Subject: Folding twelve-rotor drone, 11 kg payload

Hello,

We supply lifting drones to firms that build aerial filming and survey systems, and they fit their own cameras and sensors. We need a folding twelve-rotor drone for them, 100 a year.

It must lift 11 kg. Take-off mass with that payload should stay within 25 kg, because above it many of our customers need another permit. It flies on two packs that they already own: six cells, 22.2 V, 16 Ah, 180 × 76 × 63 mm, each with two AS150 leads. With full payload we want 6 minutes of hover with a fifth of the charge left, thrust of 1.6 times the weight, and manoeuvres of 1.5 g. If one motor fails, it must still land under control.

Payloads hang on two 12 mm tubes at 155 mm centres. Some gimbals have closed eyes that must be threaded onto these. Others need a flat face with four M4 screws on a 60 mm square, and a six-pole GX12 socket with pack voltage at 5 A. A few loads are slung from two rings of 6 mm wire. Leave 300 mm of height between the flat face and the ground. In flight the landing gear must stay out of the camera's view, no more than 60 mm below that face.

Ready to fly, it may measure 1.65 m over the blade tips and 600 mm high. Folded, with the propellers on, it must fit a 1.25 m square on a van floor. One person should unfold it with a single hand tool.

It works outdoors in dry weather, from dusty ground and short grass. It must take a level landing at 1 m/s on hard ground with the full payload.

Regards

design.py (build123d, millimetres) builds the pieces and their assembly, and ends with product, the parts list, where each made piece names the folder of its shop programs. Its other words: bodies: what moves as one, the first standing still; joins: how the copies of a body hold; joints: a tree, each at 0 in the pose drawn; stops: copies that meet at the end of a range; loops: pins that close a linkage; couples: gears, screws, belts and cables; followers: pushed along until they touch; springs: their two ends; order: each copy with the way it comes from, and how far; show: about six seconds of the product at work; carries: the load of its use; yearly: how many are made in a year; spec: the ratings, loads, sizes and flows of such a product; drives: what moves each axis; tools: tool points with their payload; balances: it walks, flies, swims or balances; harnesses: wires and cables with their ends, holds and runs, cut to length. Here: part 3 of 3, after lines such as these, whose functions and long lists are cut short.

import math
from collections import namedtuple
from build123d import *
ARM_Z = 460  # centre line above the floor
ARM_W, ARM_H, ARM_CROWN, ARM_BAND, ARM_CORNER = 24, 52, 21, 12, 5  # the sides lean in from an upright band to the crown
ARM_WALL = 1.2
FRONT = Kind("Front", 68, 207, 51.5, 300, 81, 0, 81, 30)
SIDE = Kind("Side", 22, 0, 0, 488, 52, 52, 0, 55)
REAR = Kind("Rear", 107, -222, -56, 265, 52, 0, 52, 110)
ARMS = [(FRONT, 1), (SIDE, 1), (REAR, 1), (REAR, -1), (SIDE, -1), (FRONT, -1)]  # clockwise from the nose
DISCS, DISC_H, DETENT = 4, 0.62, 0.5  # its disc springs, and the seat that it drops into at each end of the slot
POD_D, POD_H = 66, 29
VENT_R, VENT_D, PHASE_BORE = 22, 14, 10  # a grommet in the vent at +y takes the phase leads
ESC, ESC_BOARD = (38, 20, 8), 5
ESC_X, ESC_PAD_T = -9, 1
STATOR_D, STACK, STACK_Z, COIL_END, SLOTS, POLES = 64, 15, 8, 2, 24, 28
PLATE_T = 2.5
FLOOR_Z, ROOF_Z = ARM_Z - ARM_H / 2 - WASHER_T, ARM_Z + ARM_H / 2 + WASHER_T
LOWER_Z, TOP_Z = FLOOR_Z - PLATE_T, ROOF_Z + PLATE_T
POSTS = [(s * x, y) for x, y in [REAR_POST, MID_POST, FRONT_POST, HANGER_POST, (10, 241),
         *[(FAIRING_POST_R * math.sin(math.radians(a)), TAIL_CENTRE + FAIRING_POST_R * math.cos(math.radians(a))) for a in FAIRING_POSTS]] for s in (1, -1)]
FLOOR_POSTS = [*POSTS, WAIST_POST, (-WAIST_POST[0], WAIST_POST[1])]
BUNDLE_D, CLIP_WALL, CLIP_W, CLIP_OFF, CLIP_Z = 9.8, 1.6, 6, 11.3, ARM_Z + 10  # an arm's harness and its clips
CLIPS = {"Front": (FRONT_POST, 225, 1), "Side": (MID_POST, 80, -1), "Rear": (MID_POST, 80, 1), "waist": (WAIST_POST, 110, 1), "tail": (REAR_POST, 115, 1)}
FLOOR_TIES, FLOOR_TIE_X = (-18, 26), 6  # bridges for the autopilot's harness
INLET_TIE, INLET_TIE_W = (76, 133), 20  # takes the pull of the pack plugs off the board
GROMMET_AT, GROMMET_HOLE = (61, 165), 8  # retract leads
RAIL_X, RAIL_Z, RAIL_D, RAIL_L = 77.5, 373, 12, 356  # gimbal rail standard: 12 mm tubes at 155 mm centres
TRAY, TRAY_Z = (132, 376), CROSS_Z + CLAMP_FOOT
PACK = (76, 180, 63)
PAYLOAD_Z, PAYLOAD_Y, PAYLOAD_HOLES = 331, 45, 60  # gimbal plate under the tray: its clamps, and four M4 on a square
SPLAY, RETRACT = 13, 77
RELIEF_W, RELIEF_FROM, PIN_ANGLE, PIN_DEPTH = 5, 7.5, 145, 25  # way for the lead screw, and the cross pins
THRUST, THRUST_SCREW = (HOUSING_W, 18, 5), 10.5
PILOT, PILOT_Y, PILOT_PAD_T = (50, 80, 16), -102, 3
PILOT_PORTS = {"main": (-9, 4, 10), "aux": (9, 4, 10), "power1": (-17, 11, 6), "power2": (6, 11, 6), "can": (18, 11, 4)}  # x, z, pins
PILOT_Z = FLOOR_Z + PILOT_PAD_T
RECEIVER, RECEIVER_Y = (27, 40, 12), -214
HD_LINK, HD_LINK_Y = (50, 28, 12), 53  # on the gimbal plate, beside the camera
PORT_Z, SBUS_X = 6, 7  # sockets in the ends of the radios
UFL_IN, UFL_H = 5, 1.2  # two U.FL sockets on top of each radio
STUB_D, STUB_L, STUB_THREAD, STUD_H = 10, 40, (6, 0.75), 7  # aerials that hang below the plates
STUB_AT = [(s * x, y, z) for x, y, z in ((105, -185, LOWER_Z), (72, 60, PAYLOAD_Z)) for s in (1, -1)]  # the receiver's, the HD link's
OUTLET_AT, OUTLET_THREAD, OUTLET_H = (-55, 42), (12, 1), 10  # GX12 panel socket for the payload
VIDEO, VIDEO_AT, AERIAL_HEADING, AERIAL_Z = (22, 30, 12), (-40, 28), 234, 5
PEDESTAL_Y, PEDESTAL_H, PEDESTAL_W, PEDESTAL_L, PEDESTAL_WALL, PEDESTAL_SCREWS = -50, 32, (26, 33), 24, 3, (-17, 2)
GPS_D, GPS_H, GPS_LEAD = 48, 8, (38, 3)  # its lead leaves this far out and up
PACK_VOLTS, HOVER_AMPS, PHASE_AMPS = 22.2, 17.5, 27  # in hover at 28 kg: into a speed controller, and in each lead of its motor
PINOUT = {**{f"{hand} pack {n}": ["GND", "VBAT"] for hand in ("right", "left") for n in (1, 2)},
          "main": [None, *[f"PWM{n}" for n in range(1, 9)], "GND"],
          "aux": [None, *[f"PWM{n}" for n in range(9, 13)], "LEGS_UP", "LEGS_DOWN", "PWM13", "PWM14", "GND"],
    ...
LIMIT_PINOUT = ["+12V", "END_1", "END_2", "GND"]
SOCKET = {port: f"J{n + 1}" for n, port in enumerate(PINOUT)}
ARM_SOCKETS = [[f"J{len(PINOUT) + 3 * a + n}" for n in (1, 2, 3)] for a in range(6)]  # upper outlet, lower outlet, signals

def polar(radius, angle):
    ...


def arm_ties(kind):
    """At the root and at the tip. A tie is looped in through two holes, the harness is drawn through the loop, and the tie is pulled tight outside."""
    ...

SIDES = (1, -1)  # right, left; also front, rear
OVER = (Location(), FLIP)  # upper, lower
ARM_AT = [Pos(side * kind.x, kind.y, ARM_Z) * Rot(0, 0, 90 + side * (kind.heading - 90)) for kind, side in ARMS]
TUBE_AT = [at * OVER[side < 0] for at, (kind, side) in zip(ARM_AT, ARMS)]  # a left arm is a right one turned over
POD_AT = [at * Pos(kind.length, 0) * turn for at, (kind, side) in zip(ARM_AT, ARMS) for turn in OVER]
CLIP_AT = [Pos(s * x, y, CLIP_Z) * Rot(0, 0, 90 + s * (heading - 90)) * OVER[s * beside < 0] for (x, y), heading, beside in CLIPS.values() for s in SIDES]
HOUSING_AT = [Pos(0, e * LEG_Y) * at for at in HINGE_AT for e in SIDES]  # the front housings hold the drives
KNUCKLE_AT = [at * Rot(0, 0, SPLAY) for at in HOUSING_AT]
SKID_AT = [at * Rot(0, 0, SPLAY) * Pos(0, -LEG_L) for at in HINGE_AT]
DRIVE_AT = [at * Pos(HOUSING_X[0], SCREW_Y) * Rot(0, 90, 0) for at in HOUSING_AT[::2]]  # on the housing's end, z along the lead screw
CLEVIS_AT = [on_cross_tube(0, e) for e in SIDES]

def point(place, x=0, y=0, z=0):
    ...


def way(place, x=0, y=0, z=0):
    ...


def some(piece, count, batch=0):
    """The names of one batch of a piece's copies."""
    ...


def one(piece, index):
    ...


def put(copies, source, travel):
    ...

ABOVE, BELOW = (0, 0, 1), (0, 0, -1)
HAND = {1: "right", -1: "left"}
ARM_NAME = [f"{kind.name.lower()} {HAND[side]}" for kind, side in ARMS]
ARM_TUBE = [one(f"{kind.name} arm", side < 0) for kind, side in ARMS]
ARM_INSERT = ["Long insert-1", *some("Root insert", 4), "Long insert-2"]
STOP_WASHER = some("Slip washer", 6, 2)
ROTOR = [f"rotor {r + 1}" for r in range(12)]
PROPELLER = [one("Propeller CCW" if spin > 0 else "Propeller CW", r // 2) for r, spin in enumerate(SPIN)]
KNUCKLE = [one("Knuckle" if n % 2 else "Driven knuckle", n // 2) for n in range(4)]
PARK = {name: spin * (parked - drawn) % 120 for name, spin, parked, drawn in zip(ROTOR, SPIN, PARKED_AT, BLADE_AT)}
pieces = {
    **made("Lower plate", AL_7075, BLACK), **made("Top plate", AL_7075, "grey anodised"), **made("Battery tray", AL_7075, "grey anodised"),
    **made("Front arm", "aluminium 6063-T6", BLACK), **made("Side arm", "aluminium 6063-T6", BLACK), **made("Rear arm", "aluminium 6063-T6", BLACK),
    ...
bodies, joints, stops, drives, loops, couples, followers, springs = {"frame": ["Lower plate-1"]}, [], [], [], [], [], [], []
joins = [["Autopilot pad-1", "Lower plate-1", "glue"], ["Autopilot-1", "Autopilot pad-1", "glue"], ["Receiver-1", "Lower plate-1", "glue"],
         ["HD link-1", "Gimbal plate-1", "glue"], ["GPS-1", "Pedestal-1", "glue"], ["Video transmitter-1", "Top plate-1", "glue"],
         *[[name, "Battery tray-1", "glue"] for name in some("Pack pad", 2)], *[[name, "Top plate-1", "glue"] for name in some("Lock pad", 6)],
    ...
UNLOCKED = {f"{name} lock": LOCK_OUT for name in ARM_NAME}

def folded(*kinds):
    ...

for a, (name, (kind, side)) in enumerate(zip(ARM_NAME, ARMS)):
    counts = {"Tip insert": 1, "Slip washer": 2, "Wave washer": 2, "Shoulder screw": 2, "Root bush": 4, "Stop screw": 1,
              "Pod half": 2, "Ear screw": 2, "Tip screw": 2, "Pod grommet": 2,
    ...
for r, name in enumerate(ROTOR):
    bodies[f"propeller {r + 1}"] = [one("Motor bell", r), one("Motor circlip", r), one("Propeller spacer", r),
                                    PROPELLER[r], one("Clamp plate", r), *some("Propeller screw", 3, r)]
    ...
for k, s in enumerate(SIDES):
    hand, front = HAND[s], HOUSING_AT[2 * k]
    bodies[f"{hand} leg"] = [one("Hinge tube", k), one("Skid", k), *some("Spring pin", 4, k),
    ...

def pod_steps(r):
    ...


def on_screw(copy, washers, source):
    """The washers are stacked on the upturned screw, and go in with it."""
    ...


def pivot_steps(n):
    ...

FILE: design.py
def arm_steps(a):
    name, bushed = ARM_NAME[a], [{"put": [ARM_INSERT[a]]}, put(some("Root bush", 2, 2 * a), ABOVE, 15), put(some("Root bush", 2, 2 * a + 1), BELOW, 15)]
    steps = [{"put": [ARM_TUBE[a]]}, {"group": f"{name} insert", "steps": bushed}, put(f"@{name} insert", way(ARM_AT[a], -1), 130),
             put(one("Tip insert", a), way(ARM_AT[a], 1), 60),
             *pod_steps(2 * a), *pod_steps(2 * a + 1), put(one("Ear screw", 2 * a), ABOVE, 30), put(one("Ear screw", 2 * a + 1), BELOW, 30),
             put(one("Slip washer", 2 * a), ABOVE, 10), put([one("Slip washer", 2 * a + 1), STOP_WASHER[a]], BELOW, 10)]
    return [{"group": f"{name} arm", "steps": steps}, put(f"@{name} arm", ABOVE, 70), *pivot_steps(2 * a + 1),
            *on_screw(one("Stop screw", a), [*some("Disc spring", DISCS, a)[::-1], one("Friction washer", a)], BELOW)]


def cross_tube_steps(k):
    e, steps = SIDES[k], [{"put": [one("Cross tube", k)]}, put(one("Payload clevis", k), (1, 0, 0), 200)]
    for n, s in enumerate(SIDES):
        steps += [put(copy, (s, 0, 0), 170) for copy in (one("Tray clamp", 2 * k + n), one("Hanger", 2 * k + n), *some("Gear clamp", 2, 2 * n + k))]
    steps += [put(copy, way(CLEVIS_AT[k] * turn, z=1), 20) for copy, turn in zip(some("Tube plug", 2, k), OVER)]
    return steps + [put([*some("Tube pin", 3, k), one("Clevis bolt", k)], (0, e, 0), 30), put(one("Clevis nut", k), (0, -e, 0), 15)]


def rail_steps(k):
    threaded = [{"put": [one("Rail", k)]}, *[put(copy, (0, e, 0), 145) for copy, e in zip(some("Rail clamp", 2, k), SIDES)]]
    return [{"group": f"rail {k + 1}", "steps": threaded}, put(f"@rail {k + 1}", (0, -1, 0), 40)]


def hinge_steps(n):
    steps = [{"put": [KNUCKLE[n]]}, put(one("Retract housing", n), way(HOUSING_AT[n], -1), 50)]
    return [{"group": f"hinge {n + 1}", "steps": steps}, put(f"@hinge {n + 1}", (0, SIDES[n % 2], 0), 35)]

def leg_steps(k):
    """The knuckles are pinned on the hinge tube first: they place the struts and tees while these are bonded."""
    s, hand = SIDES[k], HAND[SIDES[k]]
    out, inward, down_leg = (s, 0, 0), (-s, 0, 0), way(SKID_AT[k], y=-1)
    drive = [{"put": [one("Thrust plate", k)]}, put([one("Retract motor", k), one("Retract motor shaft", k)], inward, 15),
             put(some("Gearbox screw", 2, k), out, 15),
             put(one("Coupling", k), out, 15), put(one("Lead screw", k), out, 10), put(some("Set screw", 2, k), ABOVE, 10)]
    skid = [{"put": [one("Skid", k)]}, put(one("Skid tee", 2 * k), (0, 1, 0), 220), put(one("Skid tee", 2 * k + 1), (0, -1, 0), 220),
            put(one("Foot cap", 2 * k), (0, -s, 0), 35), put(one("Foot cap", 2 * k + 1), (0, s, 0), 35)]
    leg = [{"put": [one("Hinge tube", k)]}, *hinge_steps(2 * k), *hinge_steps(2 * k + 1),
           put(some("Spring pin", 4, k), way(KNUCKLE_AT[2 * k], *polar(-1, PIN_ANGLE)), 40),
           put(some("Strut", 2, k), down_leg, 30), {"group": f"{hand} skid", "steps": skid}, put(f"@{hand} skid", down_leg, 30),
           put(some("Buffer", 4, k)[::2], (0, -s, 0), 10), put(some("Buffer", 4, k)[1::2], (0, s, 0), 10),
           put(one("Drive nut", k), (0, -1, 0), 35), put(one("Magnet", k), (0, -1, 0), 10), put(one("Thrust bearing", k), inward, 25),
           {"group": f"{hand} drive", "steps": drive}, put(f"@{hand} drive", inward, 65),  # screwed through the nut
           put(some("Thrust screw", 2, k), inward, 15), put(one("Limit board", k), (0, -1, 0), 15), put(some("Limit screw", 2, k), (0, -1, 0), 15)]
    return [{"group": f"{hand} leg", "steps": leg}, put(f"@{hand} leg", BELOW, 50), put(some("Housing screw", 4, 2 * k), (0, 1, 0), 20),
            put(some("Housing screw", 4, 2 * k + 1), (0, -1, 0), 20), put(some("Pinch screw", 4, k), ABOVE, 20)]


gimbal_plate = [{"put": ["Gimbal plate-1"]}, put([*some("Stub aerial", 2, 1), "Payload socket-1"], BELOW, 15),
                put([*some("Aerial nut", 2, 1), "Socket nut-1"], ABOVE, 15), put("HD link-1", ABOVE, 15)]
undercarriage = [*cross_tube_steps(0), *rail_steps(0), *rail_steps(1), {"group": "rear cross tube", "steps": cross_tube_steps(1)},
                 put("@rear cross tube", (0, -1, 0), 40), *[put(some("Rail screw", 4)[k::2], (s, 0, 0), 20) for k, s in enumerate(SIDES)],
                 put("Battery tray-1", ABOVE, 90), put(some("Tray screw", 8), ABOVE, 15),
                 *[put(some("Pinch screw", 2, 4 + k), (0, e, 0), 20) for k, e in enumerate(SIDES)],
                 put([*some("Pack pad", 2), "Pack stop-1"], ABOVE, 20), put(some("Pack stop screw", 2), BELOW, 20), put(some("Lock nut", 2, 4), ABOVE, 15),
                 {"group": "gimbal plate", "steps": gimbal_plate}, put("@gimbal plate", BELOW, 30), put(some("Plate screw", 4), BELOW, 15),
                 *[put(some("Pinch screw", 2, 6 + k), (s, 0, 0), 20) for k, s in enumerate(SIDES)], *leg_steps(0), *leg_steps(1)]
lid = [{"put": ["Top plate-1"]}, put("Pedestal-1", ABOVE, 20), put(some("Pedestal screw", 2), ABOVE, 50),
       put(some("Lock nut", 2, 3), BELOW, 15), put(some("Lock pad", 6), BELOW, 10), put("GPS-1", ABOVE, 20)]
order = [{"put": ["Lower plate-1"]}, put(some("Plate grommet", 2), ABOVE, 10), put(some("Board spacer", 6), ABOVE, 10), put("Power board-1", ABOVE, 20),
         put(some("Board screw", 6), BELOW, 20), put(some("Lock nut", 6), ABOVE, 30), put(some("Frame post", len(FLOOR_POSTS)), ABOVE, 20),
         put(some("Post screw", len(FLOOR_POSTS)), BELOW, 15), put("Tail fairing-1", ABOVE, 60),
         put(some("Stub aerial", 2), BELOW, 15), put(some("Aerial nut", 2), ABOVE, 15),
         put(["Autopilot pad-1", "Receiver-1"], ABOVE, 60), put("Autopilot-1", ABOVE, 60),
         *[put([one("Harness clip", k) for k, at in enumerate(CLIP_AT) if way(at, z=1)[2] == up], ABOVE, 30) for up in SIDES],
         *[step for a in range(6) for step in arm_steps(a)],
         {"group": "undercarriage", "steps": undercarriage}, put("@undercarriage", BELOW, 30), put(some("Hanger screw", 8), ABOVE, 60),
         {"group": "lid", "steps": lid}, put("@lid", ABOVE, 60), put(some("Post screw", len(FLOOR_POSTS), 1)[:len(POSTS)], ABOVE, 15),
         *[step for a in range(6) for step in pivot_steps(2 * a)], put(some("Lock screw", 6), ABOVE, 20),
         put(["Video transmitter-1", "Aerial-1"], ABOVE, 20)]
for level, source in enumerate((ABOVE, BELOW)):
    order += [put(copies[level::2], source, 30) for copies in (some("Propeller spacer", 12), PROPELLER, some("Clamp plate", 12))]
    order += [put([copy for r in range(level, 12, 2) for copy in some("Propeller screw", 3, r)], source, 30)]
order += [put("Battery pack-1", (0, 1, 0), 300), put("Battery pack-2", (0, -1, 0), 300), {"put": some("Strap", 4), "in_place": "threaded"}]

# ---- Wiring
# VBAT  22.2 V, 210 A in hover and 555 A for seconds: two packs, each with two AWG8 pairs and two anti-spark AS150 plugs (90 A, 150 A peak),
#       which hang free beside the frame and carry 53 A and 139 A. Both packs are charged alike before they are plugged in.
#       It reaches each speed controller by an XT60 and a pair of 200 C silicone AWG14 (23 A among four): 17.5 A in hover; 46 A for 10 s warm it by 8 K.
#       The rotors have no fuses, which could open in flight: each controller limits its own current.
#       It takes its throttle from an autopilot output through an opto-coupler, so that no motor current returns by the signal pair,
#       and drives its motor by three plugged phase leads of silicone AWG12.
# VPAY  pack voltage behind a 5 A fuse: the payload socket, which also has two autopilot outputs and the pilot camera's video.
#       The main camera's own HDMI lead goes into the HD link beside it.
# +5VA, +5VB  5 V, 2 A each: two regulators on the power board; either runs the autopilot, which feeds the receiver and, on the CAN bus, the GPS.
# +12V  12 V, 2 A: a regulator for the HD link and the video transmitter, which take 0.83 A.
# +12VL  12 V, 2 A: a regulator for the legs alone; a DRV8871 for each retract motor, 1.06 A with both blocked.
# Sensors: a Hall current sensor for each pack and two voltage dividers, through the trunk. At each end of a retract's stroke a Hall switch
#       pulls that direction's input of the driver low, through the retract lead.
# Stop: the radio's kill switch or the safety switch on the GPS cuts all twelve outputs; pulling the four pack plugs isolates the craft.
EAST, FORE, AFT = (1, 0, 0), (0, 1, 0), (0, -1, 0)
BUNDLE_Y = ARM_W / 2 - ARM_WALL - BUNDLE_D / 2  # against an arm's wall
PACK_LEAD_Y, PLUG_X, PLUG_AHEAD, PLUG_Z = 18, (118, 148), 50, 398  # where a pack's leads leave it, and where their plugs hang
ESC_FACE = ARM_H / 2 - ESC_PAD_T - ESC_BOARD


def socket(reference):
    return {"board": "Power board-1", "ref": reference}


def end(copy, by, at, out, row, **more):
    return {"on": copy, "by": by, "at": list(at), "out": list(out), "row": list(row), **more}


def tie(copy, at, along):
    return {"tie": copy, "at": [round(v, 2) for v in at], "along": [round(v, 4) for v in along]}


def clip(name, side, after):
    k = 2 * list(CLIPS).index(name) + (side < 0)
    return {"by": one("Harness clip", k), "at": point(CLIP_AT[k], y=CLIP_OFF), "along": way(CLIP_AT[k], 1), "after": after}


def pin_to_pin(nets, first, second):
    return [[net, f"{first}.{n + 1}", f"{second}.{n + 1}", f"AWG26 silicone {'black' if net == 'GND' else 'red' if '5V' in net or '12V' in net else 'white'}",
             0.5 if net == "GND" or "5V" in net or "12V" in net else 0.01] for n, net in enumerate(nets) if net]


def phase_leads(r):
    at, coils = POD_AT[r], POD_H + STACK_Z - COIL_END
    return {"name": f"Phases {r + 1}", "after": one("Speed controller", r),
            "ends": {"motor": end(one("Motor stator", r), "lead", point(at, 0, VENT_R, coils), way(at, z=-1), way(at, 1),
                                  pins={str(n + 1): point(at * Pos(0, VENT_R), *polar(2.7, 90 + 120 * n), coils) for n in range(3)}),
                     "esc": end(one("Speed controller", r), "bullet", point(at, ESC_X - 6, ESC[1] / 2 - 3, ESC_FACE), way(at, z=-1), way(at, 1),
                                pitch=6.5, mm2=4)},  # 4 mm gold plugs, whose solder cups take AWG12
            "runs": [["motor", 76, point(at, 0, VENT_R, 20), point(at, 7, 21, 2), point(at, -4, 14, -10), "esc"]],
            "wires": [[f"{phase}{r + 1}", f"motor.{n + 1}", f"esc.{n + 1}", "AWG12 silicone black", PHASE_AMPS] for n, phase in enumerate("UVW")]}


def arm_harness(a):
    """Tied to the arm's wall at both ends; it crosses the fold near its axis, and is clipped to a post."""
    (kind, side), tube, fitted = ARMS[a], TUBE_AT[a], one("Shoulder screw", 2 * a + 1)
    ends = {"signal": {**socket(ARM_SOCKETS[a][2]), "after": fitted, "keyed": "numbered sleeve"}}
    root, tip = arm_ties(kind)
    holds = {"tip": tie(ARM_TUBE[a], point(tube, tip, BUNDLE_Y), way(tube, -1)),
             "root": tie(ARM_TUBE[a], point(tube, root, BUNDLE_Y), way(tube, -1)),
             "post": clip(kind.name, side, fitted)}
    # cut lengths: from the root's tie to the last clip, and from there to the upper, lower and signal plug
    if kind is FRONT:
        inboard, tails = [132], (57, 47, 45)
    elif kind is SIDE:
        inboard, tails = [100, [side * 70, 0, ARM_Z], [side * 44, 14, ARM_Z + 2]], (73, 74, 55)
    else:  # the two rear harnesses pass between the side arms one above the other
        holds.update(tail=clip("tail", side, fitted), waist=clip("waist", side, fitted))
        inboard, tails = [181, point(tube, 20, 0, 2 * side), point(tube, -15, 0, 4 * side), "tail", 72, "waist", 140,
                          [0, -16, CLIP_Z + 5.5 * side], [0, 2, CLIP_Z + 5.5 * side]], (66, 70, 52)
    runs = [{"via": ["tip", tip - root + 2, "root", *inboard, "post"], "cover": "braid"}, ["post", tails[2], "signal"]]
    wires = []
    for n, level in enumerate(("upper", "lower")):
        r, at = 2 * a + n, POD_AT[2 * a + n]
        ends[level] = end(one("Speed controller", r), "solder", point(at, ESC_X + ESC[0] / 2 - 2.5, 0, ESC_FACE), way(at, z=-1), way(at, y=1), pitch=3.5)
        ends[f"{level} plug"] = {**socket(ARM_SOCKETS[a][n]), "after": fitted, "keyed": "all outlets are alike"}
        runs += [[level, 100, point(at, -3, -3, 8), point(at, -20, -4, 10), point(at, -45, 0, 6), "tip"], ["post", tails[n], f"{level} plug"]]
        wires += [["GND", f"{level} plug.1", f"{level}.1", "AWG14 silicone black", HOVER_AMPS],
                  ["VBAT", f"{level} plug.2", f"{level}.4", "AWG14 silicone red", HOVER_AMPS],
                  [f"PWM{r + 1}", f"signal.{2 * n + 1}", f"{level}.2", "AWG26 silicone white", 0.01],
                  ["GND", f"signal.{2 * n + 2}", f"{level}.3", "AWG26 silicone black", 0.01]]
    return {"name": f"{ARM_NAME[a]} arm".capitalize(), "after": one("Tip insert", a), "ends": ends, "holds": holds, "runs": runs, "wires": wires}


def pack_plug(s, p, out, **more):
    """Where a pack's plug meets the craft's."""
    return {"by": "AS150", "at": [s * PLUG_X[p - 1], s * PACK_LEAD_Y + PLUG_AHEAD, PLUG_Z], "out": list(out), "row": list(ABOVE),
            "keyed": "all inlets are alike", **more}


def pack_wires(source):
    return [[net, source(p, n), f"plug {p}.{n}", f"AWG8 silicone {colour}", 3 * HOVER_AMPS]
            for p in (1, 2) for n, net, colour in ((1, "GND", "black"), (2, "VBAT", "red"))]


def inlet_lead(k):
    """Soldered through the power board, and tied to the lower plate."""
    s, hand = SIDES[k], HAND[SIDES[k]]
    return {"name": f"{hand} inlet".capitalize(), "after": "Lock nut-1",
            "ends": {**{f"board {p}": {**socket(SOCKET[f"{hand} pack {p}"]), "out": [s, 0, 0]} for p in (1, 2)},
                     **{f"plug {p}": pack_plug(s, p, FORE, mates=f"{hand} pack lead.plug {p}".capitalize()) for p in (1, 2)}},
            "holds": {"edge": tie("Lower plate-1", (s * INLET_TIE[0], INLET_TIE[1], FLOOR_Z + 8), (s, 0, 0))},
            "runs": [["board 1", 41, "edge"], ["board 2", 43, "edge"],
                     *[{"via": ["edge", length + 2 * k * PACK_LEAD_Y, bend, f"plug {p}"], "cover": "braid"}
                       for p, length, bend in ((1, 85, [s * 112, 126, 422]), (2, 113, [s * 134, 132, 420]))]],
            "wires": pack_wires(lambda p, n: f"board {p}.{n}")}


def pack_lead(k):
    s, hand = SIDES[k], HAND[SIDES[k]].capitalize()
    return {"name": f"{hand} pack lead",
            "ends": {"pack": end(one("Battery pack", k), "lead", (s * PACK[0] / 2, s * PACK_LEAD_Y, PLUG_Z), (s, 0, 0), ABOVE),
                     **{f"plug {p}": pack_plug(s, p, AFT, mates=f"{hand} inlet.plug {p}") for p in (1, 2)}},
            "runs": [{"via": ["pack", length, f"plug {p}"], "cover": "braid"} for p, length in ((1, 95), (2, 130))],
            "wires": pack_wires(lambda p, n: f"pack.{2 * p + n - 2}")}


def aerial_lead(k):
    (x, y, z), s = STUB_AT[k], SIDES[k % 2]
    radio, size, middle = (("Receiver-1", RECEIVER, RECEIVER_Y), ("HD link-1", HD_LINK, HD_LINK_Y))[k // 2]
    holds = {"floor": {"by": "tape", "on": "Lower plate-1", "at": [s * 78, -195, FLOOR_Z + 0.7], "along": [-s, 0, 0]}} if k < 2 else {}
    return {"name": f"Aerial lead {k + 1}", "after": radio, "holds": holds, "runs": [["stub", *([38, "floor", 75] if holds else [60]), "radio"]],
            "ends": {"stub": end(one("Stub aerial", k), "lead", (x, y, z + STUD_H), ABOVE, EAST),
                     "radio": end(radio, "U.FL", (s * (size[0] / 2 - UFL_IN), middle, z + PLATE_T + size[2] + UFL_H), ABOVE, FORE, exit=[s, 0, 0])},
            "cables": [{"kind": "coax", "d": 1.13, "from": "stub", "to": "radio", "amps": 0.1}]}


def payload_lead():
    """From the power board down beside the front pack, through the tray, to the payload socket and the HD link."""
    x, y = OUTLET_AT
    cups = {str(n + 1): [round(v, 2) for v in (x + dx, y + dy, PAYLOAD_Z + OUTLET_H)]
            for n, (dx, dy) in enumerate([*(polar(3, angle) for angle in range(0, 360, 72)), (0, 0)])}
    sizes = [("AWG20 silicone red", 5), *[("AWG26 silicone white", 0.01)] * 2, ("AWG20 silicone black", 5), ("AWG26 silicone white", 0.01),
             ("AWG26 silicone black", 0.01)]
    return {"name": "Payload lead", "after": "Hanger screw-1",
            "ends": {"outlet": end("Payload socket-1", "solder", (x, y, PAYLOAD_Z + OUTLET_H), ABOVE, EAST, pins=cups),
                     "link": end("HD link-1", "JST GH 4", (-HD_LINK[0] / 2, HD_LINK_Y, PAYLOAD_Z + PLATE_T + PORT_Z), (-1, 0, 0), FORE),
                     "outlet plug": socket(SOCKET["payload"]), "link plug": {**socket(SOCKET["link"]), "keyed": "labelled sleeve"}},
            "holds": {"rail": tie("Rail-2", (RAIL_D / 2 + 3 - RAIL_X, 20, RAIL_Z), AFT), "floor": tie("Lower plate-1", (-68, 50, FLOOR_Z + 3), FORE)},
            "runs": [{"via": ["outlet", 49, [x, y, TRAY_Z], "rail"], "cover": "braid"}, {"via": ["link", 80, [x, y + 10, TRAY_Z], "rail"], "cover": "braid"},
                     {"via": ["rail", 110, [-62, 6, 392], [-54, 28, LOWER_Z], "floor"], "cover": "braid"},
                     {"via": ["floor", 75, [-64, 72, 470], "outlet plug"], "cover": "braid"}, {"via": ["floor", 45, "link plug"], "cover": "twisted"}],
            "wires": [*[[net, f"outlet plug.{n + 1}", f"outlet.{n + 1}", *size] for n, (net, size) in enumerate(zip(PINOUT["payload"], sizes))],
                      *pin_to_pin(PINOUT["link"], "link plug", "link")]}


def retract_lead(k):
    s, port, (x, y) = SIDES[k], f"{HAND[SIDES[k]]} retract", GROMMET_AT
    return {"name": f"{port} lead".capitalize(), "after": "Hanger screw-1",
            "ends": {"motor": end(one("Retract motor", k), "solder", point(DRIVE_AT[k], z=-THRUST[2] - 27), (-s, 0, 0), FORE, pitch=8),
                     "limits": {"board": one("Limit board", k), "ref": "J1"}, "plug": {**socket(SOCKET[port]), "fitted_in_place": True}},
            "holds": {"rail": tie(one("Rail", k), (s * (RAIL_X - RAIL_D / 2 - 2), 128, RAIL_Z), FORE)},
            "runs": [{"via": ["motor", 76, [s * 51, 122, 338], [s * 56, 115, 357], "rail"], "cover": "twisted"},
                     {"via": ["limits", 105, [s * 120, 96, 335], [s * 84, 104, 358], "rail"], "cover": "braid"},
                     {"via": ["rail", 122, [s * 62, 142, 377], [s * x, y, LOWER_Z - 8], [s * x, y, FLOOR_Z + 14], [s * 56, y, 457], "plug"], "cover": "braid"}],
            "wires": [*[[net, f"plug.{n + 1}", f"motor.{n + 1}", "AWG26 silicone black", 0.3] for n, net in enumerate(PINOUT[port][:2])],
                      *[[net if net == far else f"{net}>{far}", f"plug.{n + 3}", f"limits.{n + 1}", "AWG26 silicone black", 0.01]
                        for n, (net, far) in enumerate(zip(PINOUT[port][2:], LIMIT_PINOUT))]]}


def trunk():
    ends, runs, wires = {}, [{"via": ["aft", FLOOR_TIES[1] - FLOOR_TIES[0] + 1, "fore"], "cover": "braid"}], []
    for (port, (x, z, pins)), aft, fore in zip(PILOT_PORTS.items(), (46, 46, 50, 46, 50), (50, 50, 55, 55, 65)):
        ends[port] = end("Autopilot-1", f"JST GH {pins}", (x, PILOT_Y + PILOT[1] / 2, PILOT_Z + z), FORE, EAST, keyed="labelled sleeve")
        ends[f"{port} board"] = {**socket(SOCKET[port]), "keyed": "labelled sleeve"}
        runs += [[port, aft, "aft"], ["fore", fore, f"{port} board"]]
        wires += pin_to_pin(PINOUT[port], f"{port} board", port)
    holds = {name: tie("Lower plate-1", (0, y, FLOOR_Z + 4.5), FORE) for name, y in zip(("aft", "fore"), FLOOR_TIES)}
    return {"name": "Autopilot trunk", "after": "Autopilot-1", "ends": ends, "holds": holds, "runs": runs, "wires": wires}


def unit_lead(name, port, after, far_end, via, holds=()):
    return {"name": name, "after": after, "ends": {"unit": far_end, "plug": socket(SOCKET[port])}, "holds": dict(holds),
            "runs": [{"via": ["unit", *via, "plug"], "cover": "braid"}], "wires": pin_to_pin(PINOUT[port], "plug", "unit")}


harnesses = [
    *map(phase_leads, range(12)), *map(arm_harness, range(6)), *map(inlet_lead, range(2)), *map(pack_lead, range(2)),
    *map(retract_lead, range(2)), *map(aerial_lead, range(4)), trunk(), payload_lead(),
    unit_lead("GPS lead", "gps", "@lid", end("GPS-1", "lead", (GPS_LEAD[0], PEDESTAL_Y, TOP_Z + PEDESTAL_H + GPS_LEAD[1]), EAST, FORE),
              [88, [58, -38, 510], "deck", 100, [60, 55, TOP_Z], [55, 80, 468]],
              {"deck": tie("Top plate-1", (55, 15, TOP_Z + 2), FORE)}),
    unit_lead("Video lead", "video", "Video transmitter-1",
              end("Video transmitter-1", "JST GH 3", (VIDEO_AT[0], VIDEO_AT[1] + VIDEO[1] / 2, TOP_Z + PORT_Z), FORE, EAST),
              [110, [-48, 64, 498], [-62, 76, ROOF_Z], [-62, 104, 472]]),
    {"name": "Receiver lead", "after": "Autopilot-1", "runs": [{"via": ["receiver", 52, "pilot"], "cover": "twisted"}],
     "wires": pin_to_pin(["RC_5V", "SBUS", "GND"], "pilot", "receiver"),
     "ends": {"receiver": end("Receiver-1", "JST GH 3", (SBUS_X, RECEIVER_Y + RECEIVER[1] / 2, FLOOR_Z + PORT_Z), FORE, EAST),
              "pilot": end("Autopilot-1", "JST GH 3", (-SBUS_X, PILOT_Y - PILOT[1] / 2, PILOT_Z + PORT_Z), AFT, EAST)}},
]


def spun(turns):
    return {name: 360 * turns + PARK[name] for name in ROTOR}


def legs(angle):
    return {f"{hand} retract": angle for hand in HAND.values()}


product = {
    "name": "Twelve-rotor folding heavy-lift drone",
    "yearly": 100,
    "pieces": pieces, "bodies": bodies, "joins": joins, "joints": joints, "stops": stops, "loops": loops, "couples": couples, "drives": drives,
    "followers": followers, "springs": springs, "order": order, "harnesses": harnesses,
    "balances": True,  # it flies
    "tools": [{"on": "Gimbal plate-1", "at": [0, 0, PAYLOAD_Z], "payload_kg": 11}],
    "carries": [{"on": ["Gimbal plate-1"], "newtons": 108}],
    "spec": {"grams": 13900, "volts": PACK_VOLTS, "watts": 4700,
             "loads": [{"on": "Pod half-3", "newtons": 137, "way": list(ABOVE)}]},  # 1.5 g on three arms
    "show": [{"move": {**spun(4), **legs(RETRACT)}, "seconds": 1.8, "steady": True}, {"move": {**spun(8), **legs(0)}, "seconds": 1.8, "steady": True},
             {"move": UNLOCKED, "seconds": 0.4}, {"move": folded(FRONT), "seconds": 0.6}, {"move": folded(SIDE), "seconds": 0.8},
             {"move": folded(REAR), "seconds": 1}],
}
